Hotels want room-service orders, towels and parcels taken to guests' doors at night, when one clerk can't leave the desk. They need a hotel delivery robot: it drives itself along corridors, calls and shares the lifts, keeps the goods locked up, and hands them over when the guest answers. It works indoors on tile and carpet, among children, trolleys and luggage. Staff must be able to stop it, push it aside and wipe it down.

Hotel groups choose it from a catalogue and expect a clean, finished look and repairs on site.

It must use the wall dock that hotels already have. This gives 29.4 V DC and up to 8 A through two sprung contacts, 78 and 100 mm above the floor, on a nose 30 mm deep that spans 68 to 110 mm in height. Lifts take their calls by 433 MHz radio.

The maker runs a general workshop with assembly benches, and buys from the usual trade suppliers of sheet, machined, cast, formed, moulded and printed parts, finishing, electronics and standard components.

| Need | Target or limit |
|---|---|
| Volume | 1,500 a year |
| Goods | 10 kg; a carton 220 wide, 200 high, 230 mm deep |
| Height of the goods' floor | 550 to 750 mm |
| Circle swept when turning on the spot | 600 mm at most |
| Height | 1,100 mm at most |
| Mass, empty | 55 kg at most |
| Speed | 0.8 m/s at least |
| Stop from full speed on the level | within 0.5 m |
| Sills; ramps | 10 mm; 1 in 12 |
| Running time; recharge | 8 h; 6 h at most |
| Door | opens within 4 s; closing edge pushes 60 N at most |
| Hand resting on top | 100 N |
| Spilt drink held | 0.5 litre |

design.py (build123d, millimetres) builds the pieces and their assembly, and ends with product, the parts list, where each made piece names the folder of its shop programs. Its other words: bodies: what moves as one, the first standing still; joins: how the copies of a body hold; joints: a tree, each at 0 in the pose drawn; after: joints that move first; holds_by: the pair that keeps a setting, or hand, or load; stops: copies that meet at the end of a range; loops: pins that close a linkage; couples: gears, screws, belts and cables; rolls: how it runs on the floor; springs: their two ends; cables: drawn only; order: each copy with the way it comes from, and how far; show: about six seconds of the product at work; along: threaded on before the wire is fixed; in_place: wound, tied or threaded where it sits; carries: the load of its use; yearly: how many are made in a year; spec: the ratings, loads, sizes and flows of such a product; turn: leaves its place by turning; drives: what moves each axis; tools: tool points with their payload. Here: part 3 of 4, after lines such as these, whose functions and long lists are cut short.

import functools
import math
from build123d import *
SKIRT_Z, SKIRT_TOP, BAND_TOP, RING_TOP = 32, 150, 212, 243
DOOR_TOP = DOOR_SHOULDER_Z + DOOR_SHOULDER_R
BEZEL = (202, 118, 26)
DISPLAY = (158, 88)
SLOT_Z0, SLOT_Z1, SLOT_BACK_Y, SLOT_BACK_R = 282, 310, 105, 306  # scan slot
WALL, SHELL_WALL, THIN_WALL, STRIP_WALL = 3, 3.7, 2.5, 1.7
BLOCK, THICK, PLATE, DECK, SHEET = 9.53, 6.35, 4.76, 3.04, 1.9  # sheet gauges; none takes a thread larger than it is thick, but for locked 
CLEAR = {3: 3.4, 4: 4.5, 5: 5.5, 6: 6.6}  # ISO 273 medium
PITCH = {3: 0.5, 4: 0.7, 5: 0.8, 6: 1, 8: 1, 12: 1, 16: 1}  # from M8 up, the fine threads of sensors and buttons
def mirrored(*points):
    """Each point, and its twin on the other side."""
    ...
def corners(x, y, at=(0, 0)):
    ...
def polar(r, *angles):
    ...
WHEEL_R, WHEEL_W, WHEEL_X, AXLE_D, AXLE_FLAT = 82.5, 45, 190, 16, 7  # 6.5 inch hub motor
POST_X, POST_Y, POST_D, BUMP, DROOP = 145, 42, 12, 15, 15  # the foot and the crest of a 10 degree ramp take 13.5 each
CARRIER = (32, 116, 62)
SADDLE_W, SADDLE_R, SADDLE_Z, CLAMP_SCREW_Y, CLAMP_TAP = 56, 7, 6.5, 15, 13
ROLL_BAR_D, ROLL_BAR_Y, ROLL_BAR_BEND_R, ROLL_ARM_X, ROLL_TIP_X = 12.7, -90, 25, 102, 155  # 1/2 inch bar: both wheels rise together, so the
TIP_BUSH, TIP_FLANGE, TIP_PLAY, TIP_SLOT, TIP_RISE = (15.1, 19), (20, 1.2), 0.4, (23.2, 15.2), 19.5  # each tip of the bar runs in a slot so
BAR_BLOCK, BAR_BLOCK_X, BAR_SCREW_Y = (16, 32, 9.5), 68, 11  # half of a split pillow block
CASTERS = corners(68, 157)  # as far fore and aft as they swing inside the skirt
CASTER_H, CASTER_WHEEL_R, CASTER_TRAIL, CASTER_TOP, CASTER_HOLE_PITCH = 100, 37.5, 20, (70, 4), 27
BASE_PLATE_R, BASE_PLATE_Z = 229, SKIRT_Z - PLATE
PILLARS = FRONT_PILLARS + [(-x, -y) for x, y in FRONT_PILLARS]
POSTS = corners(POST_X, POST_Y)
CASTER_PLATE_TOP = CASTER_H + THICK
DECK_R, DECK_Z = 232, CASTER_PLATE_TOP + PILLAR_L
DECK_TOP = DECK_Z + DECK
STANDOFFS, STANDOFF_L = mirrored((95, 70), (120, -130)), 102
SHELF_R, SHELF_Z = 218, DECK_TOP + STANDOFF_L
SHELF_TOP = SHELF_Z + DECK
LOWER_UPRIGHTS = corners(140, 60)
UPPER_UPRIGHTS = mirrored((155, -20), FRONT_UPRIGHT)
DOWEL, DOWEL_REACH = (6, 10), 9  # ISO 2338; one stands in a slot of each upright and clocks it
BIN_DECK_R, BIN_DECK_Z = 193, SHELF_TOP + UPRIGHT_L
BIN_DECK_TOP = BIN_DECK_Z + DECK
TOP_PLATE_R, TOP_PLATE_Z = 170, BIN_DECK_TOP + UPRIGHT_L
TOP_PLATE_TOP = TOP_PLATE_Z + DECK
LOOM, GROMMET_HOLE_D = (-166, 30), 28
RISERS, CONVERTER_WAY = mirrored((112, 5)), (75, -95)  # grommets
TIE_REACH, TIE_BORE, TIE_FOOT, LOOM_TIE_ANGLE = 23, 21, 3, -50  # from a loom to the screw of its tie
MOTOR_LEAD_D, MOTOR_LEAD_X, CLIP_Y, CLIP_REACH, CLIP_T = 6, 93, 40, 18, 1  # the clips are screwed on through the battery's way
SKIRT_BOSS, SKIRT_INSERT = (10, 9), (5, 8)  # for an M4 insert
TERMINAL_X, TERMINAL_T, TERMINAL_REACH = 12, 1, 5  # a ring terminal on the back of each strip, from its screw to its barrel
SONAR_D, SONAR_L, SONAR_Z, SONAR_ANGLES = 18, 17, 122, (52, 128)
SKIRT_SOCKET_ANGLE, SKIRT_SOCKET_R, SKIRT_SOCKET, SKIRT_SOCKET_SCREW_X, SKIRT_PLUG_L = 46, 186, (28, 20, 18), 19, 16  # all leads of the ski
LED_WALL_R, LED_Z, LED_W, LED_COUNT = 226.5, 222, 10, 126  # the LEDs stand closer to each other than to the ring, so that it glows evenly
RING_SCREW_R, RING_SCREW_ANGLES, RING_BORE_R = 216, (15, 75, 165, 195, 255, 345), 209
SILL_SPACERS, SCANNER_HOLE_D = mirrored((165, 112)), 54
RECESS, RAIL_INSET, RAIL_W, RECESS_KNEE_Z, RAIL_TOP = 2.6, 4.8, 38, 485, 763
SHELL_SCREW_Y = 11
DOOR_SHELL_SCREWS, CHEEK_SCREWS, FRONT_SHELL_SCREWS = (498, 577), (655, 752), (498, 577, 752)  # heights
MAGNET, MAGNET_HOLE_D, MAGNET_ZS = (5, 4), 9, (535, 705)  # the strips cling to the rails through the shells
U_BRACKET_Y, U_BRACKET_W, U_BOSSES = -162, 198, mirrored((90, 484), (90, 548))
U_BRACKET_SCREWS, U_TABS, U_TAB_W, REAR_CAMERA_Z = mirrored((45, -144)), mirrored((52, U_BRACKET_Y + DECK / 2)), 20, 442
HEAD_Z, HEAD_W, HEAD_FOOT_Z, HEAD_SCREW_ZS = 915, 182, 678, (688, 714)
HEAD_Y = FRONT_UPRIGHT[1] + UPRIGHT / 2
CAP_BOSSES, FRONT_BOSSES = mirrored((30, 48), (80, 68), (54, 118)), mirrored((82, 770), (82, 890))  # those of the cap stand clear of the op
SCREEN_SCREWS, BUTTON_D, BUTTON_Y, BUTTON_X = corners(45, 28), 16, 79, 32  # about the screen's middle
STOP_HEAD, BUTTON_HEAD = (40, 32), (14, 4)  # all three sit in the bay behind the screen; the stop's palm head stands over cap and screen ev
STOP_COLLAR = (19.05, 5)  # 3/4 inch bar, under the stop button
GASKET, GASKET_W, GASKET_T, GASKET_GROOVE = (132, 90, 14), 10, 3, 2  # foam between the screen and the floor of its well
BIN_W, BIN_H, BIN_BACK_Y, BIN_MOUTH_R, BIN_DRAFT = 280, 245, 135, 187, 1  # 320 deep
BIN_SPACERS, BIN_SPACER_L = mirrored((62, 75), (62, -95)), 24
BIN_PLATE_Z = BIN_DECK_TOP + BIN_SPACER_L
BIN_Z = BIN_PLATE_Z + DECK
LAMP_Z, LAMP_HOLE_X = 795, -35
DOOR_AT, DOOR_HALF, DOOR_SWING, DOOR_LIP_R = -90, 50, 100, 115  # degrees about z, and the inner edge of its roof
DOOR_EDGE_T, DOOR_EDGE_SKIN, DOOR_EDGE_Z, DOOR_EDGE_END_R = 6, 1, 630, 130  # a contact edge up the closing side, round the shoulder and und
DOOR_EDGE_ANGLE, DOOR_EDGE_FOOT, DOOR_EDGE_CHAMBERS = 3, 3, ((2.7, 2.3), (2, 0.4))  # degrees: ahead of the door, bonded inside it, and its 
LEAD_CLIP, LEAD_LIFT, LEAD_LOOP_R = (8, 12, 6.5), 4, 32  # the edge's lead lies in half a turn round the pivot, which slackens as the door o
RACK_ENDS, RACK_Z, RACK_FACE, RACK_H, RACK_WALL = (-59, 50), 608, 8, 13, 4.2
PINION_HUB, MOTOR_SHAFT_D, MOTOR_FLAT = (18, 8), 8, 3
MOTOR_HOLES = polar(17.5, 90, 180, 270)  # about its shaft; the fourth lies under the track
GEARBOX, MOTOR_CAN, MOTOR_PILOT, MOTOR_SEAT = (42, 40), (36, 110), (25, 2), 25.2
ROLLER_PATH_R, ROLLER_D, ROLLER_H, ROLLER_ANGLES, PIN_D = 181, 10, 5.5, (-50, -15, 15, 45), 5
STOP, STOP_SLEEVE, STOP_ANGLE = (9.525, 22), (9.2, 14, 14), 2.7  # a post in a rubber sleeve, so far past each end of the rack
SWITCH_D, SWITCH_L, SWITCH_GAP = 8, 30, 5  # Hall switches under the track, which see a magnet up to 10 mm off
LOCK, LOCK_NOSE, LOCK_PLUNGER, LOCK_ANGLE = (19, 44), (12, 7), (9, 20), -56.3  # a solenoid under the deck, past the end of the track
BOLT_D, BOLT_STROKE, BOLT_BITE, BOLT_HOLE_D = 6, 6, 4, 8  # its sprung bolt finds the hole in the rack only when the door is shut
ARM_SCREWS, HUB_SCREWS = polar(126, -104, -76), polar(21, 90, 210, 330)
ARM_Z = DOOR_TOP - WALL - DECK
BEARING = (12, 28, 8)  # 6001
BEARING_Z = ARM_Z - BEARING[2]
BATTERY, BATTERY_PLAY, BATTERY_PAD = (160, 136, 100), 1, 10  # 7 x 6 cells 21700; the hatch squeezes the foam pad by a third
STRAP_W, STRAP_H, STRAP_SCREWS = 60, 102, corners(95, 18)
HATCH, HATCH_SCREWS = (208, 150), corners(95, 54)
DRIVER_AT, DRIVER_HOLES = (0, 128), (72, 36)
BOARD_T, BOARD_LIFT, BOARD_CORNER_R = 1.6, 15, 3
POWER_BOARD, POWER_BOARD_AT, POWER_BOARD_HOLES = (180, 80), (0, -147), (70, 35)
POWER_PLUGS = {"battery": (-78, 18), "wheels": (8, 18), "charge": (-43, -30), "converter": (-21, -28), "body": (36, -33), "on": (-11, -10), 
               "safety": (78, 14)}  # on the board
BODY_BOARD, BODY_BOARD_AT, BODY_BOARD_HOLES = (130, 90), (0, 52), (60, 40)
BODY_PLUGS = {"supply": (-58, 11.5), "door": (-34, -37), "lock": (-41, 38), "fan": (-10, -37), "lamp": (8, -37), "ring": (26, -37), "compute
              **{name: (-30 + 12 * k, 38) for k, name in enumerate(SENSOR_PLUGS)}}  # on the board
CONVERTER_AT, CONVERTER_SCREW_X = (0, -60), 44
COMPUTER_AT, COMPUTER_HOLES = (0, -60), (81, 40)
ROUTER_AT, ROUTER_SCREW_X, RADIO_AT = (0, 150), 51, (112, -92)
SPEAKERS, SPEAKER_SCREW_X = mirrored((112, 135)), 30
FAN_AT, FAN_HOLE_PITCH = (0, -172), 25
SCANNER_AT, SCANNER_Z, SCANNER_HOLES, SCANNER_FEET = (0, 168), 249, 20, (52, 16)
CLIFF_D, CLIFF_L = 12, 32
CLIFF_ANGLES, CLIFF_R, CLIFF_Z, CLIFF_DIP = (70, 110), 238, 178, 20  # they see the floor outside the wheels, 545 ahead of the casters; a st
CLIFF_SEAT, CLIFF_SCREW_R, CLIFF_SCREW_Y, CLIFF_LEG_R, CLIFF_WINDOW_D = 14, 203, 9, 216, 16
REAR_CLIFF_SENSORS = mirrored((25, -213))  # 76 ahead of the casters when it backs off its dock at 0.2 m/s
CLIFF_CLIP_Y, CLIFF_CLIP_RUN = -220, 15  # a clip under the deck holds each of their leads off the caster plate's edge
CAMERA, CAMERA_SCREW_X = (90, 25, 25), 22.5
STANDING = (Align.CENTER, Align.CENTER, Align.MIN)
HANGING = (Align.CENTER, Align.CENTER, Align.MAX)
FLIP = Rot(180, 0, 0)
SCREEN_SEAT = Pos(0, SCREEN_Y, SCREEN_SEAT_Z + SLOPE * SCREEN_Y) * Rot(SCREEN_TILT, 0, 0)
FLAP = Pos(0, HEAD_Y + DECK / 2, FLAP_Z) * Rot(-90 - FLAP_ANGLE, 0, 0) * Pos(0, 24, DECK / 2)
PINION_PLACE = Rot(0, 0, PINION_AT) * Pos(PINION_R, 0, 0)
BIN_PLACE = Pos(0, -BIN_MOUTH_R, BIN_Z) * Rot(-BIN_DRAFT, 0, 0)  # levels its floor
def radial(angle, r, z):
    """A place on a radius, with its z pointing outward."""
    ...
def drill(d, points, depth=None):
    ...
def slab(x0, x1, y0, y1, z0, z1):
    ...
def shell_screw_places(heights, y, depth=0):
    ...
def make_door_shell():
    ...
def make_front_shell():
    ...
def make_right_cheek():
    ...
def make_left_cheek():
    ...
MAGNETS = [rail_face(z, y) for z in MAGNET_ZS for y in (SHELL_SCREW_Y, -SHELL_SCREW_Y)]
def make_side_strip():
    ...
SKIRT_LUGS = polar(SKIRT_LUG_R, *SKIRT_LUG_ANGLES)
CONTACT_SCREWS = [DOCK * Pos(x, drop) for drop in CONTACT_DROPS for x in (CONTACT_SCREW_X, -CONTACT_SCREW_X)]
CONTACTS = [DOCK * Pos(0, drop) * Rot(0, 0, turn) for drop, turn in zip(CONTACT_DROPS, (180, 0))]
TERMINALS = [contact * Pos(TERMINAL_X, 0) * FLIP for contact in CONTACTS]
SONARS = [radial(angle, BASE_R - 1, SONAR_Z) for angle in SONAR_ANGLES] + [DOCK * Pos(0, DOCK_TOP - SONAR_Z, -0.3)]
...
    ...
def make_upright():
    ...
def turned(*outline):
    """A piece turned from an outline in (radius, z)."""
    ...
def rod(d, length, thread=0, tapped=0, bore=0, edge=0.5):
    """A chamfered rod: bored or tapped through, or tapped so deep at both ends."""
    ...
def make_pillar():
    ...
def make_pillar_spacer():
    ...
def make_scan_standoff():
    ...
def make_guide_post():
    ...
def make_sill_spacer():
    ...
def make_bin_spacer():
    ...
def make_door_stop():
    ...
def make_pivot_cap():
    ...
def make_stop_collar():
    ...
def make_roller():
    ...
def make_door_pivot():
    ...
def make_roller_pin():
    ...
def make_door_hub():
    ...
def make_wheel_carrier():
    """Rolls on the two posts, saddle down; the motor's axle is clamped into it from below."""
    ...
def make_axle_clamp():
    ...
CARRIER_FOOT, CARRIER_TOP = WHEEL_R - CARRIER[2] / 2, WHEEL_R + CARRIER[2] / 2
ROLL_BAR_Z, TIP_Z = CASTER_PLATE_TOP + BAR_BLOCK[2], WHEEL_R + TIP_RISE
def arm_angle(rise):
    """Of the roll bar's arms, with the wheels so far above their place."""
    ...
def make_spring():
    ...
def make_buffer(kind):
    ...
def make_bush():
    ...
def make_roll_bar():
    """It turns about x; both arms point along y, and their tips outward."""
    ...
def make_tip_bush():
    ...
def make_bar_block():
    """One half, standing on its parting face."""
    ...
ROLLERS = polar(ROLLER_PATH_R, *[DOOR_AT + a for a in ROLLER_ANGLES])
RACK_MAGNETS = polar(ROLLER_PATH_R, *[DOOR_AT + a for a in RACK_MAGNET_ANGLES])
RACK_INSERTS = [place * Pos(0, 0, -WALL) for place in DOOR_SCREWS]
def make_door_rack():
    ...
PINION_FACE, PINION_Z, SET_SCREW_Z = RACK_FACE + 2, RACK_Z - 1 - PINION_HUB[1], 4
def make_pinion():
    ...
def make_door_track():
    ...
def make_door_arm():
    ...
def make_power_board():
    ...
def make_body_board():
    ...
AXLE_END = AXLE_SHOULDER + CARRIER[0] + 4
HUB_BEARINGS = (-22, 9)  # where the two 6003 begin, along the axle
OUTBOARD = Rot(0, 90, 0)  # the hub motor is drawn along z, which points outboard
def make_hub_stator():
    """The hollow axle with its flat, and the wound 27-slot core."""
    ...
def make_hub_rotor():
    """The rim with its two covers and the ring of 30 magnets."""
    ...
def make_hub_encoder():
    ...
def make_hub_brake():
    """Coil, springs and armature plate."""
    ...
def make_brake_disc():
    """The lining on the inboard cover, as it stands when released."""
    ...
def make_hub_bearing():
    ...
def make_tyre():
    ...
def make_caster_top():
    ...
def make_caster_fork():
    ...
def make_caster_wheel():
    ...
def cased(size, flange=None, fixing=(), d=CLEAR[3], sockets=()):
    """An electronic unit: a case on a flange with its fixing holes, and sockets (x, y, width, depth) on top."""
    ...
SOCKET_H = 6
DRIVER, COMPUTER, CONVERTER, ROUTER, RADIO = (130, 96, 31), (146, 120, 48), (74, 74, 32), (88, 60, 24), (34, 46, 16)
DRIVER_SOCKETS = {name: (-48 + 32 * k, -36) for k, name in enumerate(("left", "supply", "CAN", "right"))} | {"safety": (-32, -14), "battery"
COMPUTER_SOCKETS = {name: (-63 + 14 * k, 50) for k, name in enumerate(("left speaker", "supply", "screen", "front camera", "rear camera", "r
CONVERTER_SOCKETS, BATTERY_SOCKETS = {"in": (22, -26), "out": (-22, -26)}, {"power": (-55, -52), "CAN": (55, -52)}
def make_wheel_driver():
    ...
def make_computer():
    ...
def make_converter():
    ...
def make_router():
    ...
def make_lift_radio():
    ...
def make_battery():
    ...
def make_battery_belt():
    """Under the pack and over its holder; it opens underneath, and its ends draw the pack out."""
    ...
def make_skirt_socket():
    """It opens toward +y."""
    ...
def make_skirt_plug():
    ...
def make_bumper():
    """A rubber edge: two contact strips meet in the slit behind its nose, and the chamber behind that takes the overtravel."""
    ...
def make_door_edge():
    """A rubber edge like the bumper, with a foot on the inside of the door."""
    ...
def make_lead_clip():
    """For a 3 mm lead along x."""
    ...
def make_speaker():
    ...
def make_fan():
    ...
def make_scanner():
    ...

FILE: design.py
def make_depth_camera():
    """It looks along z; the USB socket stands out of its back."""
    with BuildPart() as camera:
        with BuildSketch():
            SlotOverall(*CAMERA[:2])
        extrude(amount=CAMERA[2])
        Box(11, 6, 4, align=HANGING)
        drill(3, mirrored((CAMERA_SCREW_X, 0)), 6)
        drill(9, [(x, 0, CAMERA[2]) for x in (-32, -18, 4, 32)], 1)
    return camera.part


def gasket_frame(height, grow=0):
    length, width, radius = GASKET
    with BuildPart() as frame:
        with BuildSketch():
            for out, mode in ((grow, Mode.ADD), (-GASKET_W - grow, Mode.SUBTRACT)):
                RectangleRounded(length + 2 * out, width + 2 * out, radius + out, mode=mode)
        extrude(amount=height)
    return frame.part


def make_screen_gasket():
    return gasket_frame(GASKET_T)

def make_touch_screen():
    with BuildPart() as screen:
        add(cased((178, 104, BEZEL[2] - THIN_WALL)))
        with BuildSketch(Plane.XY.offset(BEZEL[2])):
            RectangleRounded(*DISPLAY, 1.5)
        extrude(amount=-THIN_WALL)
        Box(14, 8, 5, align=HANGING)
        drill(3, SCREEN_SCREWS, 7)
        add(gasket_frame(GASKET_GROOVE, 1), mode=Mode.SUBTRACT)
    return screen.part


def make_button(head_d, head_h):
    """For a 16 mm panel hole."""
    return turned((0, -24), (6.5, -24), (6.5, -12), (BUTTON_D / 2, -12), (BUTTON_D / 2, 0), (9.5, 0), (9.5, 2), (6, 2), (6, head_h / 2 + 1), (head_d / 2, head_h / 2 + 1.2), (head_d / 2 - 1, head_h), (0, head_h + 1))


def hexagon(flats, height, bore=0):
    with BuildPart() as prism:
        with BuildSketch():
            RegularPolygon(flats / 2, 6, major_radius=False)
            if bore:
                Circle(bore / 2, mode=Mode.SUBTRACT)
        extrude(amount=height)
    return prism.part


def make_barrel_sensor(d, length, seat):
    """A threaded barrel with its face at z = 0, and a lock nut that bears so far behind it."""
    with BuildPart() as sensor:
        Cylinder(d / 2, length, align=STANDING)
        with Locations((0, 0, seat)):
            add(hexagon(d + 5, 4))
    return sensor.part


def make_door_lock():
    """A tubular solenoid that hangs from its lock nut at z = 0, with the room in which the plunger moves."""
    with BuildPart() as lock:
        Cylinder(LOCK_NOSE[0] / 2, LOCK_NOSE[1], align=STANDING)
        with Locations((0, 0, -4)):
            add(hexagon(17, 4))
            Cylinder(LOCK[0] / 2, LOCK[1] - 4, align=HANGING)
            Cylinder(LOCK_PLUNGER[0] / 2 + 0.05, LOCK_PLUNGER[1] + BOLT_STROKE, align=HANGING, mode=Mode.SUBTRACT)
        drill(BOLT_D + 0.05, [(0, 0, 0)], LOCK_NOSE[1])
    return lock.part


def make_lock_bolt():
    """As its spring holds it, without current."""
    r, (d, length), top = BOLT_D / 2, LOCK_PLUNGER, RACK_Z + BOLT_BITE - BIN_DECK_Z
    return turned((0, -4 - length), (d / 2, -4 - length), (d / 2, -4), (r, -4), (r, top - 1), (r - 1, top), (0, top))


def make_sonar():
    return turned((0, -SONAR_L), (7, -SONAR_L), (SONAR_D / 2, -8), (SONAR_D / 2, 0.3), (10.5, 0.3), (10, 1.3), (0, 1.3))


def make_gearmotor():
    with BuildPart() as motor:
        for d, length in (GEARBOX, MOTOR_CAN):
            Cylinder(d / 2, length, align=HANGING)
        add(rod(MOTOR_PILOT[0], 2 * MOTOR_PILOT[1]).moved(Pos(0, 0, -MOTOR_PILOT[1])))
        drill(4, MOTOR_HOLES, 8)
        drill(MOTOR_SHAFT_D + 0.05, [(0, 0, 0)], 28)
        drill(14, [(0, 0, -18)], 4.05)
    return motor.part


def make_gearmotor_shaft():
    with BuildPart() as shaft:
        add(turned((0, -27), (MOTOR_SHAFT_D / 2, -27), (MOTOR_SHAFT_D / 2, -22), (6.9, -22), (6.9, -14), (MOTOR_SHAFT_D / 2, -14), (MOTOR_SHAFT_D / 2, 21.5), (MOTOR_SHAFT_D / 2 - 0.5, 22), (0, 22)))
        add(slab(-6, -MOTOR_FLAT, -5, 5, 3, 23), mode=Mode.SUBTRACT)
    return shaft.part


def make_led_strip():
    with BuildPart() as strip:
        add(drum(LED_WALL_R + 0.7, LED_WALL_R + 0.1, 0, LED_W))
        with Locations((0, 0, LED_W / 2)), PolarLocations(LED_WALL_R + 1.3, LED_COUNT, 4):
            Box(1.6, 5, 5)
    return strip.part


def make_bin_lamp():
    return cased((120, 12, 6))


def make_grommet():
    r = GROMMET_HOLE_D / 2
    return turned((r - 2.5, -1.5), (r + 1.4, -1.5), (r + 1.4, 0), (r, 0), (r, DECK), (r + 1.4, DECK), (r + 1.4, DECK + 1.5), (r - 2.5, DECK + 1.5))


def make_door_buffer():
    bore, d, length = STOP_SLEEVE
    return drum(d / 2, bore / 2, 0, length)


def make_loom_tie():
    """The loop stands clear of the grommet; its mount lies toward +x."""
    with BuildPart() as tie:
        add(drum(TIE_BORE / 2 + 1.2, TIE_BORE / 2, TIE_FOOT + 1, TIE_FOOT + 5.8))
        add(slab(TIE_BORE / 2 + 0.4, TIE_REACH - 4, -3, 3, TIE_FOOT - 1, TIE_FOOT + 5))
        add(slab(TIE_REACH - 6.5, TIE_REACH + 4.5, -4.5, 4.5, 0, TIE_FOOT))
        drill(CLEAR[3], [(TIE_REACH, 0, 0)])
    return tie.part


def make_cable_clip():
    """A P clip round a cable along y; both its legs lie toward +x."""
    r = MOTOR_LEAD_D / 2
    with BuildPart() as clip:
        with BuildSketch(Plane.XZ):
            Rectangle(CLIP_REACH + 4.5, 2 * CLIP_T, align=(Align.MIN, Align.MIN))
            with Locations((0, r + CLIP_T)):
                Circle(r + CLIP_T - 0.05)
                Circle(r, mode=Mode.SUBTRACT)
        extrude(amount=4.5, both=True)
        drill(CLEAR[3], [(CLIP_REACH, 0, 0)])
    return clip.part


def make_ring_terminal():
    """Bent at a right angle: its barrel stands beside the screw."""
    with BuildPart() as terminal:
        with BuildSketch():
            Circle(3)
            Rectangle(TERMINAL_REACH, 3, align=(Align.MIN, Align.CENTER))
            holes(3.2, [(0, 0)])
        extrude(amount=TERMINAL_T)
        with Locations((TERMINAL_REACH, 0)):
            Cylinder(1.9, 8, align=STANDING)
    return terminal.part


def make_board_standoff():
    with BuildPart() as standoff:
        add(hexagon(5.5, BOARD_LIFT))
        Cylinder(1.5, 4.5, align=HANGING)
        drill(3, [(0, 0, BOARD_LIFT)], 6)
    return standoff.part


def make_slot_nut():
    """For slot 6; z = 0 is the face of the profile."""
    half = [(2.9, -0.6), (2.9, -1.8), (4.8, -1.8), (4.8, -3.6), (3.2, -5.2)]
    with BuildPart() as nut:
        with BuildSketch(Plane.XZ):
            Polygon(*[(-x, z) for x, z in half], *half[::-1], align=None)
        extrude(amount=5.5, both=True)
        drill(4, [(0, 0, 0)])
    return nut.part


SCREW_HEADS = {"ISO4762": {3: (5.5, 3, 2.5), 5: (8.5, 5, 4), 6: (10, 6, 5)}, "ISO7380": {3: (5.7, 1.65, 2), 4: (7.6, 2.2, 2.5), 5: (9.5, 2.75, 3)}, "TAPPING": {3.5: (6.6, 2.9, 2.5)}}  # across, high, key
SCREW_HEADS["FLANGED"], SCREW_FLANGES = SCREW_HEADS["ISO7380"], {3: (6.9, 0.7), 5: (11.8, 1)}  # ISO 7380-2


@functools.cache
def make_screw(name):
    standard, size = name.split()
    d, length = (float(v) for v in size.lstrip("M").split("x"))
    across, high, key = SCREW_HEADS[standard][d]
    with BuildPart() as screw:
        with BuildSketch(Plane.XZ):
            with BuildLine():
                point = (0.35, 2.8) if standard == "TAPPING" else (0.39 * d, 0.12 * d)
                shank = Polyline((0, high), (0, -length), (point[0], -length), (d / 2, point[1] - length), (d / 2, 0), (across / 2, 0), (across / 2, high * (0.9 if standard == "ISO4762" else 0.2)))
                crown = (across / 2 - 0.1 * high, high) if standard == "ISO4762" else (0.68 * key, high)
                Line(shank @ 1, crown) if standard == "ISO4762" else RadiusArc(shank @ 1, crown, -0.6 * across)
                Line(crown, (0, high))
            make_face()
        revolve()
        if standard == "FLANGED":
            Cylinder(SCREW_FLANGES[d][0] / 2, SCREW_FLANGES[d][1], align=STANDING)
        with Locations((0, 0, 0.45 * high)):
            add(hexagon(key, high), mode=Mode.SUBTRACT)
    return screw.part


def make_set_screw():
    with BuildPart() as screw:
        Cylinder(1.5, 6, align=HANGING)
        with Locations((0, 0, -2)):
            add(hexagon(1.5, 2), mode=Mode.SUBTRACT)
    return screw.part


# ================================================================ where the copies stand
def down(z, points):
    """Upright at that height: a screw placed so drives downward."""
    return [Pos(x, y, z) for x, y in points]


def up(z, points):
    return [Pos(x, y, z) * FLIP for x, y in points]


SIDES = [Rot(0, 0, 0), Rot(0, 0, 180)]  # right and left, or front and rear
CARRIERS = [side * Pos(POST_X, 0, WHEEL_R) for side in SIDES]
SADDLES = [carrier * FLIP for carrier in CARRIERS]
HUBS = [side * Pos(WHEEL_X, 0, WHEEL_R) * OUTBOARD for side in SIDES]
ROLL_BAR = Pos(0, ROLL_BAR_Y, ROLL_BAR_Z) * Rot(arm_angle(0), 0, 0)
BAR_BLOCKS = up(ROLL_BAR_Z, mirrored((BAR_BLOCK_X, ROLL_BAR_Y))) + down(ROLL_BAR_Z, mirrored((BAR_BLOCK_X, ROLL_BAR_Y)))
CLIFF_BRACKETS = [Rot(0, 0, angle) for angle in CLIFF_ANGLES]
CLIFF_EYES = [bracket * CLIFF_EYE for bracket in CLIFF_BRACKETS]
REAR_CAMERA = on_web(U_BRACKET_Y, [(0, REAR_CAMERA_Z)], -1)[0]
POWER_BOARD_Z, BODY_BOARD_Z = CASTER_PLATE_TOP + BOARD_LIFT, SHELF_TOP + BOARD_LIFT
BIN_LAMP = BIN_PLACE * Pos(0, BIN_MOUTH_R + BIN_BACK_Y, LAMP_Z - BIN_Z) * Rot(90, 0, 0)
LOOM_TIES = [Pos(*centre, z) * side for z in (DECK_TOP, SHELF_TOP) for centre, side in zip(RISERS, SIDES)] + [Pos(*LOOM, z) * Rot(0, 0, LOOM_TIE_ANGLE) * FLIP for z in (BIN_DECK_Z, TOP_PLATE_Z)]
CLIPS = [Pos(x, CLIP_Y, DECK_Z) * side * FLIP for x, side in zip((MOTOR_LEAD_X, -MOTOR_LEAD_X), SIDES[::-1])]
LEAD_CLIPS = [Pos(0, -LEAD_LOOP_R, ARM_Z + DECK), Pos(0, LEAD_LOOP_R, HEAD_Z) * FLIP]
CLIFF_CLIPS = [Pos(x, CLIFF_CLIP_Y, DECK_Z) * Rot(0, 0, 90) * FLIP for x, _ in REAR_CLIFF_SENSORS]
IN_GROOVE = RECESS - RAIL_INSET

SCREWS = {  # name: (size, places)
    "Post foot screw": ("FLANGED M5x12", up(BASE_PLATE_Z, POSTS)),
    "Post head screw": ("FLANGED M5x12", down(DECK_TOP, POSTS)),
    "Bar screw": ("ISO7380 M4x25", down(ROLL_BAR_Z + BAR_BLOCK[2], BAR_SCREWS)),
    "Clamp screw": ("ISO4762 M5x20", [saddle * Pos(0, y, AXLE_FLAT + BLOCK) for saddle in SADDLES for y in (CLAMP_SCREW_Y, -CLAMP_SCREW_Y)]),
    "Holder screw": ("ISO7380 M4x6", down(SKIRT_Z + SHEET, STRAP_SCREWS)),
    "Hatch screw": ("ISO7380 M4x8", up(BASE_PLATE_Z - DECK, HATCH_SCREWS)),
    "Caster screw": ("ISO7380 M5x10", up(CASTER_H - CASTER_TOP[1], CASTER_SCREWS)),
    "Driver screw": ("ISO7380 M4x8", down(CASTER_PLATE_TOP + 2, DRIVER_SCREWS)),
    "Cliff bracket screw": ("ISO7380 M3x8", down(CASTER_PLATE_TOP + DECK, CLIFF_SCREWS)),
    "Socket screw": ("ISO7380 M3x8", down(CASTER_PLATE_TOP + 2, SOCKET_SCREWS)),
    "Board screw": ("ISO7380 M3x6", down(POWER_BOARD_Z + BOARD_T, POWER_BOARD_SCREWS) + down(BODY_BOARD_Z + BOARD_T, BODY_BOARD_SCREWS)),
    "Pillar bolt": ("ISO4762 M6x90", up(BASE_PLATE_Z, PILLARS)),
    "Contact screw": ("ISO7380 M3x6", [place * Pos(0, 0, -WALL) * FLIP for place in CONTACT_SCREWS]),
    "Terminal screw": ("ISO7380 M3x4", [place * Pos(0, 0, TERMINAL_T) for place in TERMINALS]),
    "Skirt screw": ("ISO7380 M4x12", up(BASE_PLATE_Z, SKIRT_LUGS)),
    "Standoff foot screw": ("ISO4762 M6x16", up(DECK_Z, STANDOFFS)),
    "Spacer foot screw": ("ISO7380 M4x12", up(DECK_Z, SILL_SPACERS) + up(BIN_DECK_Z, BIN_SPACERS + DOOR_STOPS)),
    "Converter screw": ("ISO7380 M3x5", down(DECK_TOP + 2, CONVERTER_SCREWS)),
    "Clip screw": ("ISO7380 M3x5", up(DECK_Z - 2 * CLIP_T, CLIP_SCREWS)),
    "Tie screw": ("ISO7380 M3x6", [tie * Pos(TIE_REACH, 0, TIE_FOOT) for tie in LOOM_TIES]),
    "Deck screw": ("ISO4762 M6x16", down(DECK_TOP, PILLARS)),
    "Ring screw": ("FLANGED M3x40", down(RING_TOP, polar(RING_SCREW_R, *RING_SCREW_ANGLES))),
    "Scanner screw": ("ISO7380 M3x6", up(SCANNER_Z - SHEET, corners(SCANNER_HOLES, SCANNER_HOLES, SCANNER_AT))),
    "Scanner foot screw": ("ISO7380 M3x5", down(DECK_TOP + SHEET, SCANNER_SCREWS)),
    "Sill screw": ("ISO7380 M4x12", down(SLOT_Z0, SILL_SPACERS)),
    "Upright foot screw": ("ISO7380 M5x12", up(SHELF_Z, LOWER_UPRIGHTS) + up(BIN_DECK_Z, UPPER_UPRIGHTS)),
    "Computer screw": ("ISO7380 M3x5", down(SHELF_TOP + 2, COMPUTER_SCREWS)),
    "Unit screw": ("ISO7380 M3x5", down(SHELF_TOP + 2, ROUTER_SCREWS + SPEAKER_SCREWS)),
    "Fan screw": ("ISO4762 M3x18", down(SHELF_TOP + 15, FAN_SCREWS)),
    "Shelf screw": ("ISO4762 M6x16", down(SHELF_TOP, STANDOFFS)),
    "Motor screw": ("ISO7380 M4x8", down(BIN_DECK_TOP, MOTOR_SCREWS)),
    "Track screw": ("FLANGED M3x6", down(BIN_DECK_TOP + THIN_WALL, TRACK_SCREWS)),
    "Upright head screw": ("ISO7380 M5x12", down(BIN_DECK_TOP, LOWER_UPRIGHTS) + down(TOP_PLATE_TOP, UPPER_UPRIGHTS)),
    "Bin screw": ("ISO7380 M4x12", down(BIN_Z + WALL, BIN_SPACERS)),
    "Hub screw": ("ISO7380 M3x8", down(ARM_Z + DECK, HUB_SCREWS)),
    "Pivot screw": ("ISO4762 M5x22", up(TOP_PLATE_Z, [(0, 0)])),
    "Pivot head screw": ("FLANGED M5x12", down(HEAD_Z + DECK, [(0, 0)])),
    "Door screw": ("ISO7380 M3x6", DOOR_SCREWS + down(DOOR_TOP, ARM_SCREWS)),
    "Camera screw": ("ISO7380 M3x8", [camera * Pos(x, 0, -DECK) * FLIP for camera in (REAR_CAMERA, FLAP) for x in (CAMERA_SCREW_X, -CAMERA_SCREW_X)]),
    "Panel screw": ("TAPPING 3.5x13", on_web(U_BRACKET_Y + DECK, U_BOSSES, 1) + on_web(HEAD_Y, FRONT_BOSSES, -1)),
    "U bracket screw": ("ISO7380 M3x6", up(BIN_DECK_Z - DECK, U_BRACKET_SCREWS)),
    "Screen screw": ("ISO7380 M3x8", [SCREEN_SEAT * place for place in up(-WALL, SCREEN_SCREWS)]),
    "Cap screw": ("TAPPING 3.5x13", up(HEAD_Z, CAP_BOSSES)),
    "Head screw": ("ISO7380 M4x8", on_web(HEAD_Y + DECK, HEAD_SCREWS, 1)),
    "Rail screw": ("ISO7380 M3x6", down(SHELF_TOP + DECK, RAIL_SCREWS)),
    "Ear screw": ("FLANGED M3x10", [place for y in (-SHELL_SCREW_Y, SHELL_SCREW_Y) for place in shell_screw_places([EAR_SCREW_Z], y, IN_GROOVE)]),
    "Shell screw": ("FLANGED M3x6", shell_screw_places(DOOR_SHELL_SCREWS[:1] + CHEEK_SCREWS, -SHELL_SCREW_Y, IN_GROOVE) + shell_screw_places(FRONT_SHELL_SCREWS[::2], SHELL_SCREW_Y, IN_GROOVE)),
}


def at(places, piece):
    return [place * piece for place in places]


def screws(name):
    size, places = SCREWS[name]
    return at(places, make_screw(size))


if __name__ == "__main__":
    assembly = Compound(children=[
        Location((0, 0, BASE_PLATE_Z)) * make_base_plate(),  # Base plate-1
        Location() * make_skirt(),  # Skirt-1
        *at(up(SKIRT_Z, SKIRT_LUGS), drum(SKIRT_INSERT[0] / 2, 2, -SKIRT_INSERT[1], 0)),  # Skirt insert
        Location() * make_base_band(),  # Base band-1
        *at(SIDES, make_light_ring()),  # Light ring
        Location() * make_scanner_sill(),  # Scanner sill-1
        Location() * make_door_shell(),  # Door shell-1
        Location() * make_front_shell(),  # Front shell-1
        Location() * make_right_cheek(),  # Right cheek-1
        Location() * make_left_cheek(),  # Left cheek-1
        *at(SIDES, make_side_strip()),  # Side strip
        *at([side * place for side in SIDES for place in MAGNETS], Solid.make_cylinder(MAGNET[0] / 2, MAGNET[1])),  # Strip magnet
        Location() * make_u_panel(),  # U panel-1
        Location() * make_sensor_window(),  # Sensor window-1
        Location() * make_badge(),  # Badge-1
        Location() * make_front_panel(),  # Front window-1
        Location() * make_cap(),  # Cap-1
        SCREEN_SEAT * make_screen_bezel(),  # Screen bezel-1
        Location() * make_door(),  # Door-1
        BIN_PLACE * make_bin(),  # Bin-1
        Location((0, 0, BIN_Z + WALL)) * make_drip_tray(),  # Drip tray-1
        Location() * make_door_edge(),  # Door edge-1
        Location() * make_bumper(),  # Bumper-1
        *at([side * Pos(0, 0, CASTER_H) for side in SIDES], make_caster_plate()),  # Caster plate
        Location((0, 0, DECK_Z)) * make_chassis_deck(),  # Chassis deck-1
        Location((0, 0, SHELF_Z)) * make_shelf(),  # Shelf-1
        Location() * make_bin_deck(),  # Bin deck-1
        Location((0, 0, BIN_PLATE_Z)) * make_bin_plate(),  # Bin plate-1
        Location((0, 0, TOP_PLATE_Z)) * make_top_plate(),  # Top plate-1
        *at(SIDES, make_side_rail()),  # Side rail
        Location((0, 0, SKIRT_Z)) * make_battery_holder(),  # Battery holder-1
        Location((0, 0, SKIRT_Z + STRAP_H - BATTERY_PAD)) * make_battery_pad(),  # Battery pad-1
        Location((0, 0, BASE_PLATE_Z - DECK)) * make_battery_hatch(),  # Battery hatch-1
        Location((*SCANNER_AT, DECK_TOP)) * make_scanner_bracket(),  # Scanner bracket-1
        Location() * make_u_bracket(),  # U bracket-1
        Location() * make_head_bracket(),  # Head bracket-1
        *at(CONTACTS, make_charging_contact()),  # Charging contact
        *at(TERMINALS, make_ring_terminal()),  # Ring terminal
        *at(CLIFF_BRACKETS, make_cliff_bracket()),  # Cliff bracket
        *at(down(SHELF_Z, LOWER_DOWELS) + up(TOP_PLATE_TOP, UPPER_DOWELS), rod(*DOWEL, edge=0.6)),  # Upright dowel
        *at(down(SHELF_TOP, LOWER_UPRIGHTS) + down(BIN_DECK_TOP, UPPER_UPRIGHTS), make_upright()),  # Upright
        *at(down(CASTER_PLATE_TOP, PILLARS), make_pillar()),  # Pillar
        *at(down(SKIRT_Z, PILLARS), make_pillar_spacer()),  # Pillar spacer
        *at(down(DECK_TOP, STANDOFFS), make_scan_standoff()),  # Scan standoff
        *at(down(DECK_TOP, SILL_SPACERS), make_sill_spacer()),  # Sill spacer
        *at(down(BIN_DECK_TOP, BIN_SPACERS), make_bin_spacer()),  # Bin spacer
        *at(down(SKIRT_Z, POSTS), make_guide_post()),  # Guide post
        *at(SADDLES, make_wheel_carrier()),  # Wheel carrier
        *at([saddle * Pos(0, 0, AXLE_FLAT) for saddle in SADDLES], make_axle_clamp()),  # Axle clamp
        *at(down(CARRIER_FOOT, POSTS), make_bush()),  # Bush
        ROLL_BAR * make_roll_bar(),  # Roll bar-1
        *at([side * Pos(POST_X - CARRIER[0] / 2 - TIP_PLAY, 0, TIP_Z) * OUTBOARD for side in SIDES], make_tip_bush()),  # Tip bush
        *at(BAR_BLOCKS, make_bar_block()),  # Bar block
        *at(down(CARRIER_TOP, POSTS), make_spring()),  # Spring
        *at(down(SKIRT_Z, POSTS), make_buffer("droop")),  # Droop buffer
        *at(down(CARRIER_TOP + BUMP, POSTS), make_buffer("bump")),  # Bump buffer
        *at(HUBS, make_hub_stator()),  # Hub stator
        *at(HUBS, make_hub_encoder()),  # Hub encoder
        *at(HUBS, make_hub_brake()),  # Hub brake
        *at(HUBS, make_brake_disc()),  # Brake disc
        *at(HUBS, make_hub_rotor()),  # Hub rotor
        *at([hub * Pos(0, 0, z) for hub in HUBS for z in HUB_BEARINGS], make_hub_bearing()),  # Hub bearing
        *at(HUBS, make_tyre()),  # Tyre
        *at(down(0, CASTERS), make_caster_top()),  # Caster top
        *at(down(0, CASTERS), make_caster_fork()),  # Caster fork
        *at([Pos(x, y + CASTER_TRAIL, CASTER_WHEEL_R) * OUTBOARD for x, y in CASTERS], make_caster_wheel()),  # Caster wheel
        Location((0, 0, BIN_DECK_TOP)) * make_door_track(),  # Door track-1
        Location((0, 0, RACK_Z)) * make_door_rack(),  # Door rack-1
        *at(down(RACK_Z, ROLLERS), make_roller_pin()),  # Roller pin
        *at(down(RACK_Z - ROLLER_H - 0.3, ROLLERS), make_roller()),  # Roller
        *at(RACK_INSERTS, drum(2, 1.5, -4, 0)),  # Rack insert
        PINION_PLACE * Pos(0, 0, PINION_Z) * make_pinion(),  # Pinion-1
        PINION_PLACE * radial(180, MOTOR_FLAT + 6, PINION_Z + SET_SCREW_Z) * make_set_screw(),  # Pinion set screw-1
        PINION_PLACE * Pos(0, 0, BIN_DECK_Z) * make_gearmotor(),  # Door gearmotor-1
        PINION_PLACE * Pos(0, 0, BIN_DECK_Z) * make_gearmotor_shaft(),  # Gearmotor shaft-1
        Location((0, 0, TOP_PLATE_TOP)) * make_door_pivot(),  # Door pivot-1
        Location((0, 0, BEARING_Z)) * drum(8.55, BEARING[0] / 2, 0, BEARING[2]),  # Pivot inner ring-1
        Location((0, 0, BEARING_Z)) * drum(BEARING[1] / 2, 8.85, 0, BEARING[2]),  # Pivot outer ring-1
        Location((0, 0, BEARING_Z)) * make_door_hub(),  # Door hub-1
        Location((0, 0, ARM_Z)) * make_door_arm(),  # Door arm-1
        Location((0, 0, ARM_Z)) * make_pivot_cap(),  # Pivot cap-1
        *at(down(BIN_DECK_TOP, DOOR_STOPS), make_door_stop()),  # Door stop
        *at(down(RACK_Z - 5, DOOR_STOPS), make_door_buffer()),  # Door buffer
        *at(up(SWITCH_Z, END_SWITCHES), make_barrel_sensor(SWITCH_D, SWITCH_L, SWITCH_Z - BIN_DECK_Z)),  # End switch
        *at(up(RACK_Z, RACK_MAGNETS), Solid.make_cylinder(MAGNET[0] / 2, MAGNET[1])),  # Rack magnet
        Location((*LOCK_AT, BIN_DECK_Z)) * make_door_lock(),  # Door lock-1
        Location((*LOCK_AT, BIN_DECK_Z)) * make_lock_bolt(),  # Lock bolt-1
        Location((0, 0, BASE_PLATE_Z)) * make_battery(),  # Battery-1
        Location((0, 0, BASE_PLATE_Z)) * make_battery_belt(),  # Battery belt-1
        SOCKET_PLACE * make_skirt_socket(),  # Skirt socket-1
        SOCKET_PLACE * make_skirt_plug(),  # Skirt plug-1
        Location((*DRIVER_AT, CASTER_PLATE_TOP)) * make_wheel_driver(),  # Wheel driver-1

        Location((*POWER_BOARD_AT, POWER_BOARD_Z)) * make_power_board(),  # Power board-1
        Location((*BODY_BOARD_AT, BODY_BOARD_Z)) * make_body_board(),  # Body board-1
        *at(down(CASTER_PLATE_TOP, POWER_BOARD_SCREWS) + down(SHELF_TOP, BODY_BOARD_SCREWS), make_board_standoff()),  # Board standoff
        Location((*CONVERTER_AT, DECK_TOP)) * make_converter(),  # Converter-1
        Location((*COMPUTER_AT, SHELF_TOP)) * make_computer(),  # Computer-1
        Location((*ROUTER_AT, SHELF_TOP)) * make_router(),  # Router-1
        Location((*RADIO_AT, SHELF_TOP)) * make_lift_radio(),  # Lift radio-1
        *at(down(SHELF_TOP, SPEAKERS), make_speaker()),  # Speaker
        Location((*FAN_AT, SHELF_TOP)) * make_fan(),  # Fan-1
        Location((*SCANNER_AT, SCANNER_Z)) * make_scanner(),  # Laser scanner-1
        *at([REAR_CAMERA, FLAP], make_depth_camera()),  # Depth camera
        *at(SONARS, make_sonar()),  # Ultrasonic sensor
        *at(CLIFF_EYES, make_barrel_sensor(CLIFF_D, CLIFF_L, CLIFF_SEAT)),  # Front cliff sensor
        *at(down(BASE_PLATE_Z, REAR_CLIFF_SENSORS), make_barrel_sensor(CLIFF_D, CLIFF_L, PLATE)),  # Cliff sensor
        SCREEN_SEAT * make_screen_gasket(),  # Screen gasket-1
        SCREEN_SEAT * make_touch_screen(),  # Touch screen-1
        BUTTONS[0] * make_stop_collar(),  # Stop collar-1
        BUTTONS[0] * Pos(0, 0, STOP_COLLAR[1]) * make_button(*STOP_HEAD),  # Stop button-1
        BUTTONS[1] * make_button(*BUTTON_HEAD),  # Power button-1
        BUTTONS[2] * make_button(*BUTTON_HEAD),  # Release button-1
        *at([button * Pos(0, 0, -WALL - 3) for button in BUTTONS], hexagon(19, 3, BUTTON_D)),  # Button nut
        Location((0, 0, LED_Z)) * make_led_strip(),  # LED strip-1
        BIN_LAMP * make_bin_lamp(),  # Bin lamp-1
        *at(down(DECK_Z, RISERS + [CONVERTER_WAY]) + down(SHELF_Z, RISERS) + down(BIN_DECK_Z, [LOOM]), make_grommet()),  # Grommet
        *at(LOOM_TIES, make_loom_tie()),  # Loom tie
        *at(CLIPS, make_cable_clip()),  # Cable clip
        *at(LEAD_CLIPS + CLIFF_CLIPS, make_lead_clip()),  # Lead clip
        *at(on_web(HEAD_Y, HEAD_SCREWS, 1), make_slot_nut()),  # Slot nut
        *screws("Post foot screw"),  # Post foot screw
        *screws("Post head screw"),  # Post head screw
        *screws("Bar screw"),  # Bar screw
        *screws("Clamp screw"),  # Clamp screw
        *screws("Holder screw"),  # Holder screw
        *screws("Hatch screw"),  # Hatch screw
        *screws("Caster screw"),  # Caster screw
        *screws("Driver screw"),  # Driver screw
        *screws("Cliff bracket screw"),  # Cliff bracket screw
        *screws("Socket screw"),  # Socket screw
        *screws("Board screw"),  # Board screw
        *screws("Pillar bolt"),  # Pillar bolt
        *screws("Contact screw"),  # Contact screw
        *screws("Terminal screw"),  # Terminal screw
        *screws("Skirt screw"),  # Skirt screw
        *screws("Standoff foot screw"),  # Standoff foot screw
        *screws("Spacer foot screw"),  # Spacer foot screw
        *screws("Converter screw"),  # Converter screw
        *screws("Clip screw"),  # Clip screw
        *screws("Tie screw"),  # Tie screw
        *screws("Deck screw"),  # Deck screw
        *screws("Ring screw"),  # Ring screw
        *screws("Scanner screw"),  # Scanner screw
        *screws("Scanner foot screw"),  # Scanner foot screw
        *screws("Sill screw"),  # Sill screw
        *screws("Upright foot screw"),  # Upright foot screw
        *screws("Computer screw"),  # Computer screw
        *screws("Unit screw"),  # Unit screw
        *screws("Fan screw"),  # Fan screw
        *screws("Shelf screw"),  # Shelf screw
        *screws("Motor screw"),  # Motor screw
        *screws("Track screw"),  # Track screw
        *screws("Upright head screw"),  # Upright head screw
        *screws("Bin screw"),  # Bin screw
        *screws("Hub screw"),  # Hub screw
        *screws("Pivot screw"),  # Pivot screw
        *screws("Pivot head screw"),  # Pivot head screw
        *screws("Door screw"),  # Door screw
        *screws("Camera screw"),  # Camera screw
        *screws("Panel screw"),  # Panel screw
        *screws("U bracket screw"),  # U bracket screw
        *screws("Screen screw"),  # Screen screw
        *screws("Cap screw"),  # Cap screw
        *screws("Head screw"),  # Head screw
        *screws("Rail screw"),  # Rail screw
        *screws("Ear screw"),  # Ear screw
        *screws("Shell screw"),  # Shell screw
    ])


# ================================================================ the product
def copies(name, *numbers):
    return [f"{name}-{k}" for k in numbers]


def every(name, count=None):
    return copies(name, *range(1, (count or len(SCREWS[name][1])) + 1))


def tapped(d, points, z0, z1, male=False):
    return [{"male": male, "d": d, "pitch": PITCH[d], "from": [x, y, z0], "to": [x, y, z1]} for x, y in points]


def way(place, sign=1):
    """The direction of a place's z."""
    return [round(sign * v, 4) for v in Plane(place).z_dir]


def put(names, side=(0, 0, 1), travel=60):
    return {"put": [names] if isinstance(names, str) else names, "from": list(side), "travel": travel}


def fasten(name, *numbers):
    """Steps for these screws, or for all of that name, each along its own axis."""
    size, places = SCREWS[name]
    sides = {}
    for k in numbers or range(1, len(places) + 1):
        sides.setdefault(tuple(way(places[k - 1])), []).append(f"{name}-{k}")
    return [put(names, side, float(size.split("x")[1]) + 2) for side, names in sides.items()]


def group(name, steps, side=(0, 0, 1), travel=150):
    return [{"group": name, "steps": steps}, put("@" + name, side, travel)]


def hub_motor(k):
    """Its three fixed parts, then those that turn."""
    return [*[f"{name}-{k}" for name in ("Hub stator", "Hub encoder", "Hub brake", "Hub rotor", "Brake disc", "Tyre")], *copies("Hub bearing", 2 * k - 1, 2 * k)]


def bushed_carrier(k):
    return [{"put": [f"Wheel carrier-{k}"]}, put(copies("Bush", k, k + 2), BELOW)]


def flanged_screw(size):
    d, length = (int(v) for v in size.split(" M")[1].split("x"))
    return f"flanged button head screw M{d}x{length}, 10.9", "steel", "zinc steel", round(0.006 * d * d * (length + d), 1), tapped(d, [(0, 0)], 0, -length, True)


BELOW, FRONT, REAR, RIGHT, LEFT = (0, 0, -1), (0, 1, 0), (0, -1, 0), (1, 0, 0), (-1, 0, 0)
WHITE, BLACK, SMOKED = "#e6e8ea paint", "#0c0c0e plastic", "#111417 plastic"
STEEL, ALUMINIUM, LIGHT_SHEET = "mild steel S235", "aluminium 6061-T6", "aluminium 5052-H32"
HUB_MOTOR = "6.5 inch brushless servo hub motor 24 V 150 W, 7 N m, direct drive, with 1024 line encoder, Hall sensors and spring-applied brake, 6 N m holding and 4.5 N m slipping"
CASTER = "swivel plate caster 75 mm, ball race, polyurethane wheel, 50 kg"
GEARMOTOR = "DC motor 24 V 15 W with 42 mm planetary gearbox 49:1, 90 rpm, 1 N m, back-drivable, Hall encoder, suppressed"
SOLENOID = "tubular solenoid bolt 24 V 4 W, M12x1 nose, 6 mm stroke, 3 N, locked by its spring"
MADE = {  # name: (material, finish); the folder is the name in small letters
    "Skirt": ("ABS", WHITE), "Base band": ("ABS", WHITE), "Scanner sill": ("ABS", WHITE), "Door shell": ("ABS", WHITE), "Front shell": ("ABS", WHITE),
    "Right cheek": ("ABS", WHITE), "Left cheek": ("ABS", WHITE), "Light ring": ("PC", "#66fbf5 plastic"), "Side strip": ("ABS", "#35363a plastic"),
    "U panel": ("PC-ABS", BLACK), "Sensor window": ("acrylic", "#1d2022 plastic"), "Badge": ("PET", "white plastic"), "Front window": ("PC", SMOKED),
    "Cap": ("PC-ABS", BLACK), "Screen bezel": ("ABS", "#1c1c1f plastic"), "Door": ("PC", SMOKED), "Bin": ("ABS", "light grey plastic"),
    "Door track": ("acetal (POM)", "white plastic"), "Door rack": ("PA6-GF30", "dark grey plastic"), "Roller": ("acetal (POM)", "white plastic"),
    "Base plate": (STEEL, "black paint"), "Battery hatch": (STEEL, "black paint"), "Top plate": (LIGHT_SHEET, "black paint"), "Battery pad": ("foam", "black rubber"), "Charging contact": ("brass C260", "nickel"),
    **{name: (STEEL, "zinc steel") for name in ("Caster plate", "Chassis deck", "Shelf", "Bin deck", "Side rail", "Battery holder", "Scanner bracket", "Axle clamp", "Door arm")},
    **{name: (LIGHT_SHEET, "aluminium") for name in ("Bin plate", "U bracket", "Head bracket")},
    **{name: (ALUMINIUM, "aluminium") for name in ("Pillar", "Pillar spacer", "Scan standoff", "Sill spacer", "Bin spacer", "Door stop", "Pivot cap", "Stop collar", "Door hub", "Wheel carrier")},
    "Upright": ("aluminium 6063-T6", "aluminium"), "Guide post": ("hardened shaft steel", "steel"),
    "Roller pin": ("stainless steel 303", "stainless steel"), "Door pivot": ("stainless steel 303", "stainless steel"), "Pinion": ("brass C360", "brass"),
    "Spring": ("spring steel", "steel"), "Power board": ("FR4", "green plastic"), "Body board": ("FR4", "green plastic"),
    "Roll bar": (STEEL, "zinc steel"), "Cliff bracket": (STEEL, "zinc steel"), "Drip tray": ("PP", "light grey plastic"), "Screen gasket": ("foam", "black rubber"),
}
BOUGHT = {  # name: (what, material, finish, grams, threads)
    "Hub stator": (HUB_MOTOR, "steel", "copper", 1550, []),
    "Hub encoder": (HUB_MOTOR, "FR4", "green plastic", 15, []),
    "Hub brake": (HUB_MOTOR, "steel", "blackened steel", 365, []),
    "Brake disc": (HUB_MOTOR, "steel", "steel", 70, []),
    "Hub rotor": (HUB_MOTOR, "aluminium", "dark grey paint", 1050, []),
    "Hub bearing": (HUB_MOTOR, "steel", "steel", 40, []),
    "Tyre": (HUB_MOTOR, "rubber", "black rubber", 380, []),
    "Caster top": (CASTER, "steel", "zinc steel", 170, []),
    "Caster fork": (CASTER, "steel", "zinc steel", 175, []),
    "Caster wheel": (CASTER, "TPU", "dark grey rubber", 110, []),
    "Bush": ("sealed linear ball bush LM12LUU, 12 x 21 x 57", "steel", "steel", 80, []),
    "Tip bush": ("flanged polymer plain bush 12.7 x 15.1 x 20", "acetal (POM)", "#d8cf9a plastic", 1.4, []),
    "Bar block": ("half of a split polymer pillow block for a 12.7 mm shaft", "PA6", "black plastic", 4, []),
    "Droop buffer": ("rubber buffer ring 11.6 x 22 x 4.5", "rubber NR", "black rubber", 1.5, []),
    "Bump buffer": ("polyurethane buffer sleeve 11.6 x 19 x 77, 90 Shore A", "TPU", "black rubber", 16, []),
    "Door gearmotor": (GEARMOTOR, "steel", "zinc steel", 450, tapped(4, MOTOR_HOLES, 0, -8)),
    "Gearmotor shaft": (GEARMOTOR, "steel", "steel", 25, []),
    "Door buffer": ("rubber buffer sleeve 9.2 x 14 x 14", "rubber NR", "black rubber", 1, []),
    "End switch": ("Hall proximity sensor M8x1, 5 to 24 V, NPN", "brass", "nickel", 14, tapped(SWITCH_D, [(0, 0)], 0, SWITCH_Z - BIN_DECK_Z, True)),
    "Door lock": (SOLENOID, "steel", "zinc steel", 70, tapped(LOCK_NOSE[0], [(0, 0)], 0, LOCK_NOSE[1], True)),
    "Lock bolt": (SOLENOID, "steel", "steel", 15, []),
    "Battery": ("lithium-ion battery pack 25.9 V 30 Ah, with protection board, fuse, thermistor and a gauge on CAN", "plastic", "#1d63c9 plastic", 3900, []),
    "Wheel driver": ("two-channel hub servo driver 24 V, 15 A a channel, CAN, with torque-off input", "aluminium", "black paint", 430, []),
    "Battery belt": ("hook and loop strap 25 mm", "fabric", "black rubber", 12, []),
    "Skirt socket": ("keyed 12-pole socket with flange, 9 A a pole", "PA6", "black plastic", 10, []),
    "Skirt plug": ("keyed 12-pole plug with latch, 9 A a pole", "PA6", "black plastic", 12, []),
    "Ring terminal": ("angled crimp ring terminal M3", "copper", "nickel", 1, []),
    "Bumper": ("pressure-sensitive safety edge 20 x 23, 2 mm to trip, self-adhesive, with lead and end resistor", "rubber EPDM", "dark grey rubber", 145, []),
    "Door edge": ("pressure-sensitive anti-pinch edge 6 x 10, 1.5 mm and 10 N to trip, self-adhesive, with lead and end resistor", "rubber EPDM", "black rubber", 22, []),
    "Converter": ("DC-DC converter 24 V to 12 V 120 W, potted", "aluminium", "aluminium", 280, []),
    "Computer": ("fanless navigation computer 12 V 18 W, with CAN, inertial unit and audio amplifier", "aluminium", "dark grey paint", 1100, []),
    "Router": ("4G and Wi-Fi router 12 V 3 W, with two antennas", "steel", "black paint", 240, []),
    "Lift radio": ("433 MHz lift radio module 5 V 0.5 W, with antenna", "ABS", "black plastic", 40, []),
    "Speaker": ("loudspeaker 50 mm 4 ohm 5 W", "steel", "black paint", 70, []),
    "Fan": ("fan 60 x 15, 12 V 1.2 W", "PBT-GF30", "black plastic", 35, []),
    "Laser scanner": ("2D laser scanner 240 deg 10 m, 12 V 4 W", "PC", "#141b2b plastic", 180, tapped(3, corners(SCANNER_HOLES, SCANNER_HOLES), 0, 6)),
    "Depth camera": ("stereo depth camera 90 x 25 x 25, USB 5 V 2 W", "aluminium", "aluminium", 75, tapped(3, mirrored((CAMERA_SCREW_X, 0)), 0, 6)),
    "Ultrasonic sensor": ("ultrasonic sensor for an 18 mm hole, 5 V 0.1 W", "PBT-GF30", "dark grey plastic", 12, []),
    "Cliff sensor": ("infrared cliff sensor M12x1, 5 to 24 V, NPN", "brass", "nickel", 25, tapped(12, [(0, 0)], 0, PLATE, True)),
    "Front cliff sensor": ("time-of-flight distance sensor M12x1, range 1 m, 5 to 24 V, NPN", "brass", "nickel", 25, tapped(12, [(0, 0)], 0, CLIFF_SEAT, True)),
    "Touch screen": ("7 inch touch screen with Android computer, 12 V 6 W", "glass", "#62b9f5 plastic", 420, tapped(3, SCREEN_SCREWS, 0, 7)),
    "Stop button": ("emergency stop button 16 mm with 40 mm palm head, latching, two NC contacts 24 V 3 A", "PC", "red plastic", 30, tapped(16, [(0, 0)], 0, -12, True)),
    "Power button": ("latching push button switch 16 mm, 24 V 3 A", "steel", "steel", 14, tapped(16, [(0, 0)], 0, -12, True)),
    "Release button": ("push button switch 16 mm, 24 V 3 A", "steel", "steel", 14, tapped(16, [(0, 0)], 0, -12, True)),
    "Button nut": ("panel nut M16x1", "brass", "nickel", 3, tapped(16, [(0, 0)], 0, 3)),
    "LED strip": ("addressable RGB LED strip 12 V 6 W, 90 LEDs a metre, self-adhesive", "PET", "white plastic", 30, []),
    "Bin lamp": ("LED lamp bar 12 V 1.5 W, self-adhesive", "PC", "white plastic", 12, []),
    "Grommet": ("rubber grommet for a 28 mm hole", "rubber EPDM", "black rubber", 3, []),
    "Loom tie": ("cable tie 4.8 mm on a screw mount", "PA6", "black plastic", 1, []),
    "Cable clip": ("P clip for a 6 mm cable", "PA6", "black plastic", 1, []),
    "Lead clip": ("self-adhesive clip for a 3 mm cable", "PA6", "black plastic", 0.4, []),
    "Board standoff": ("hexagon standoff M3 x 15, male and female", "brass", "brass", 2, tapped(3, [(0, 0)], 0, -4.5, True) + tapped(3, [(0, 0)], BOARD_LIFT, BOARD_LIFT - 6)),
    "Slot nut": ("slot 6 nut M4 with spring ball", "steel", "zinc steel", 3, tapped(4, [(0, 0)], -0.6, -5.2)),
    **{name: flanged_screw(size) for name, (size, _) in SCREWS.items() if size.startswith("FLANGED")},
}
STANDARD = {"Skirt insert": "INSERT M4x8", "Strip magnet": "MAGNET 5x4", "Rack magnet": "MAGNET 5x4", "Upright dowel": "ISO2338 6x10",
            "Rack insert": "INSERT M3x4", "Pinion set screw": "ISO4026 M3x6", "Pivot inner ring": "BEARING 6001", "Pivot outer ring": "BEARING 6001",
            **{name: size for name, (size, _) in SCREWS.items() if name not in BOUGHT}}  # the machine screws come with a dry nylon locking patch, which doesn't crack ABS or PC
WHEELS = {"right": (1, 1), "left": (2, -1)}  # number of the copies, and side
CASTER_NAMES = ["front right", "front left", "rear right", "rear left"]

# ---------------------------------------------------------------- cables
BEND = 3.6  # radius, in diameters


def laid(d, *path):
    """The points of a cable that is laid along these corners, each of them rounded."""
    path = [Vector(corner) for corner in path]
    legs = [(b - a).normalized() for a, b in zip(path, path[1:])]
    points = [(path[0], legs[0])]
    for corner, before, after in zip(path[1:], legs, legs[1:]):
        reach = BEND * d * math.tan(math.radians(before.get_angle(after)) / 2)
        points += [(corner - before * reach, before), (corner + after * reach, after)]
    return [["frame", [round(v, 2) for v in point], [round(v, 3) for v in leg]] for point, leg in points + [(path[-1], legs[-1])]]


def cable(d, finish, start, *runs):
    """From a plug, or a straight lead. A run (z, place, ...) goes up or down to z, then level to each place; the last place is the other plug."""
    path = list(start) if isinstance(start, list) else [start]
    for z, *places in runs:
        path += [(*place[:2], z) for place in (path[-1], *places)]
    path.append(runs[-1][-1])
    return {"d": d, "finish": finish, "through": laid(d, path[0], *[b for a, b in zip(path, path[1:]) if math.dist(a, b) > 0.01])}


def lanes(centre):
    """Six places round a grommet's bore, and its middle."""
    return [(centre[0] + x, centre[1] + y) for x, y in polar(7.3, *range(0, 360, 60))] + [centre]


def plugs(at, z, places):
    return {name: (at[0] + x, at[1] + y, z) for name, (x, y) in places.items()}


def spot(place):
    return tuple(place.position)


def motor_cable(side, socket):
    """Out of the hollow axle, round a loose loop that takes up the suspension's travel, and through its clip."""
    sign, d, z, top = WHEELS[side][1], MOTOR_LEAD_D, 150, DECK_Z - CLIP_T - MOTOR_LEAD_D / 2
    x = sign * MOTOR_LEAD_X
    axle = [[f"{side} carrier", point, leg] for _, point, leg in laid(d, (sign * (WHEEL_X - AXLE_END + 2), 0, WHEEL_R), (x, 0, WHEEL_R), (x, 24, WHEEL_R))[:-1]]
    return {"d": d, "finish": POWER, "through": axle + laid(d, (x, 22, z), (x, 0, z), (x, 0, top), (x, CLIP_Y + 14, top), (*socket[:2], top), socket)}


def edge_cable(riser, plug):
    """From the top of the door's edge to its arm, loose round the pivot to the head bracket, and down the loom."""
    d, level = 3, 520
    near, far = (spot(clip * Pos(0, 0, LEAD_LIFT)) for clip in LEAD_CLIPS)
    start = lead(radial(DOOR_AT - DOOR_HALF - DOOR_EDGE_CHAMBERS[0][1], DOOR_EDGE_END_R, DOOR_TOP - DOOR_EDGE_T / 2), 0, 50)
    on_door = [["door", point, leg] for _, point, leg in laid(d, *start, (-44, *near[1:]), (LEAD_CLIP[0], *near[1:]))]
    return {"d": d, "finish": SIGNAL, "through": on_door + laid(d, (LEAD_CLIP[0], *far[1:]), (-44, *far[1:]), (riser[0], -8, far[2]), (*riser, far[2]), (*riser, level), (*plug[:2], level), plug)}


def rear_cliff_lead(x, y):
    """Up from a rear cliff sensor, outside the caster plate, and inward through its clip."""
    foot, top, outside = BASE_PLATE_Z + CLIFF_L, DECK_Z - LEAD_LIFT, CLIFF_CLIP_Y - CLIFF_CLIP_RUN
    return [(x, y, foot), (x, y, foot + 8), (x, outside, SKIRT_TOP), (x, outside, top), (x, CLIFF_CLIP_Y + CLIFF_CLIP_RUN, top)]


def lead(place, *depths):
    """The straight start of a cable, behind a place."""
    return [spot(place * Pos(0, 0, -depth)) for depth in depths]


POWER, SIGNAL, LIVE, EARTH = "black rubber", "grey rubber", "red rubber", "green rubber"
POWER_AT = plugs(POWER_BOARD_AT, POWER_BOARD_Z + BOARD_T, POWER_PLUGS)
BODY_AT = plugs(BODY_BOARD_AT, BODY_BOARD_Z + BOARD_T, BODY_PLUGS)
DRIVER_PLUG = plugs(DRIVER_AT, CASTER_PLATE_TOP + DRIVER[2] + SOCKET_H, DRIVER_SOCKETS)
COMPUTER_PLUG = plugs(COMPUTER_AT, SHELF_TOP + COMPUTER[2] + SOCKET_H, COMPUTER_SOCKETS)
CONVERTER_PLUG = plugs(CONVERTER_AT, DECK_TOP + CONVERTER[2] + SOCKET_H, CONVERTER_SOCKETS)
RIGHT_RISER, LEFT_RISER, HEAD_RISER = lanes(RISERS[0]), lanes(RISERS[1]), lanes(LOOM)
BATTERY_PLUG = plugs((0, 0), BASE_PLATE_Z + BATTERY[2] + SOCKET_H, BATTERY_SOCKETS)
SKIRT_PINS = [spot(SOCKET_PLACE * Pos(x, SKIRT_SOCKET[1] / 2 + y, SKIRT_SOCKET[2] + 2.2)) for y in (4, 12) for x in (-8, 0, 8)]
SOCKET_PINS = [spot(SOCKET_PLACE * Pos(x, -4, SKIRT_SOCKET[2])) for x in (-8, 8)]
STOP_LEAD, ON_LEAD, RELEASE_LEAD = (lead(place, depth, 36.5) for place, depth in zip(BUTTONS, (24 - STOP_COLLAR[1], 24, 24)))
CONTACT_LEADS = [lead(contact * Pos(TERMINAL_X + TERMINAL_REACH, 0), 8, 22) for contact in CONTACTS]
SONAR_LEADS = [lead(place, SONAR_L, 29) for place in SONARS]
CLIFF_LEADS = [lead(place * FLIP, CLIFF_L, CLIFF_L + 12) for place in CLIFF_EYES]
LAMP_LEAD = lead(BIN_LAMP * Pos(LAMP_HOLE_X, 0), 0, 17)
CABLES = [
    cable(7, LIVE, BATTERY_PLUG["power"], (160, (-76, -5), (-76, 58), (-24, 58), (-24, -60), POWER_AT["battery"])),  # both are long enough to draw the battery out
    cable(3, SIGNAL, BATTERY_PLUG["CAN"], (156, (74, -20), (74, 50), (50, 50), (50, -20), (26, -20), DRIVER_PLUG["battery"])),
    cable(4, LIVE, POWER_AT["safety"], (162, (-32, 66), DRIVER_PLUG["safety"])),
    cable(7, LIVE, POWER_AT["wheels"], (170, DRIVER_PLUG["supply"])),
    motor_cable("right", DRIVER_PLUG["right"]),
    motor_cable("left", DRIVER_PLUG["left"]),
    cable(3, LIVE, CONTACT_LEADS[0], (154, (62, 226), (112, 200), SKIRT_PINS[3])),  # these six reach their socket while the skirt hangs clear below the frame
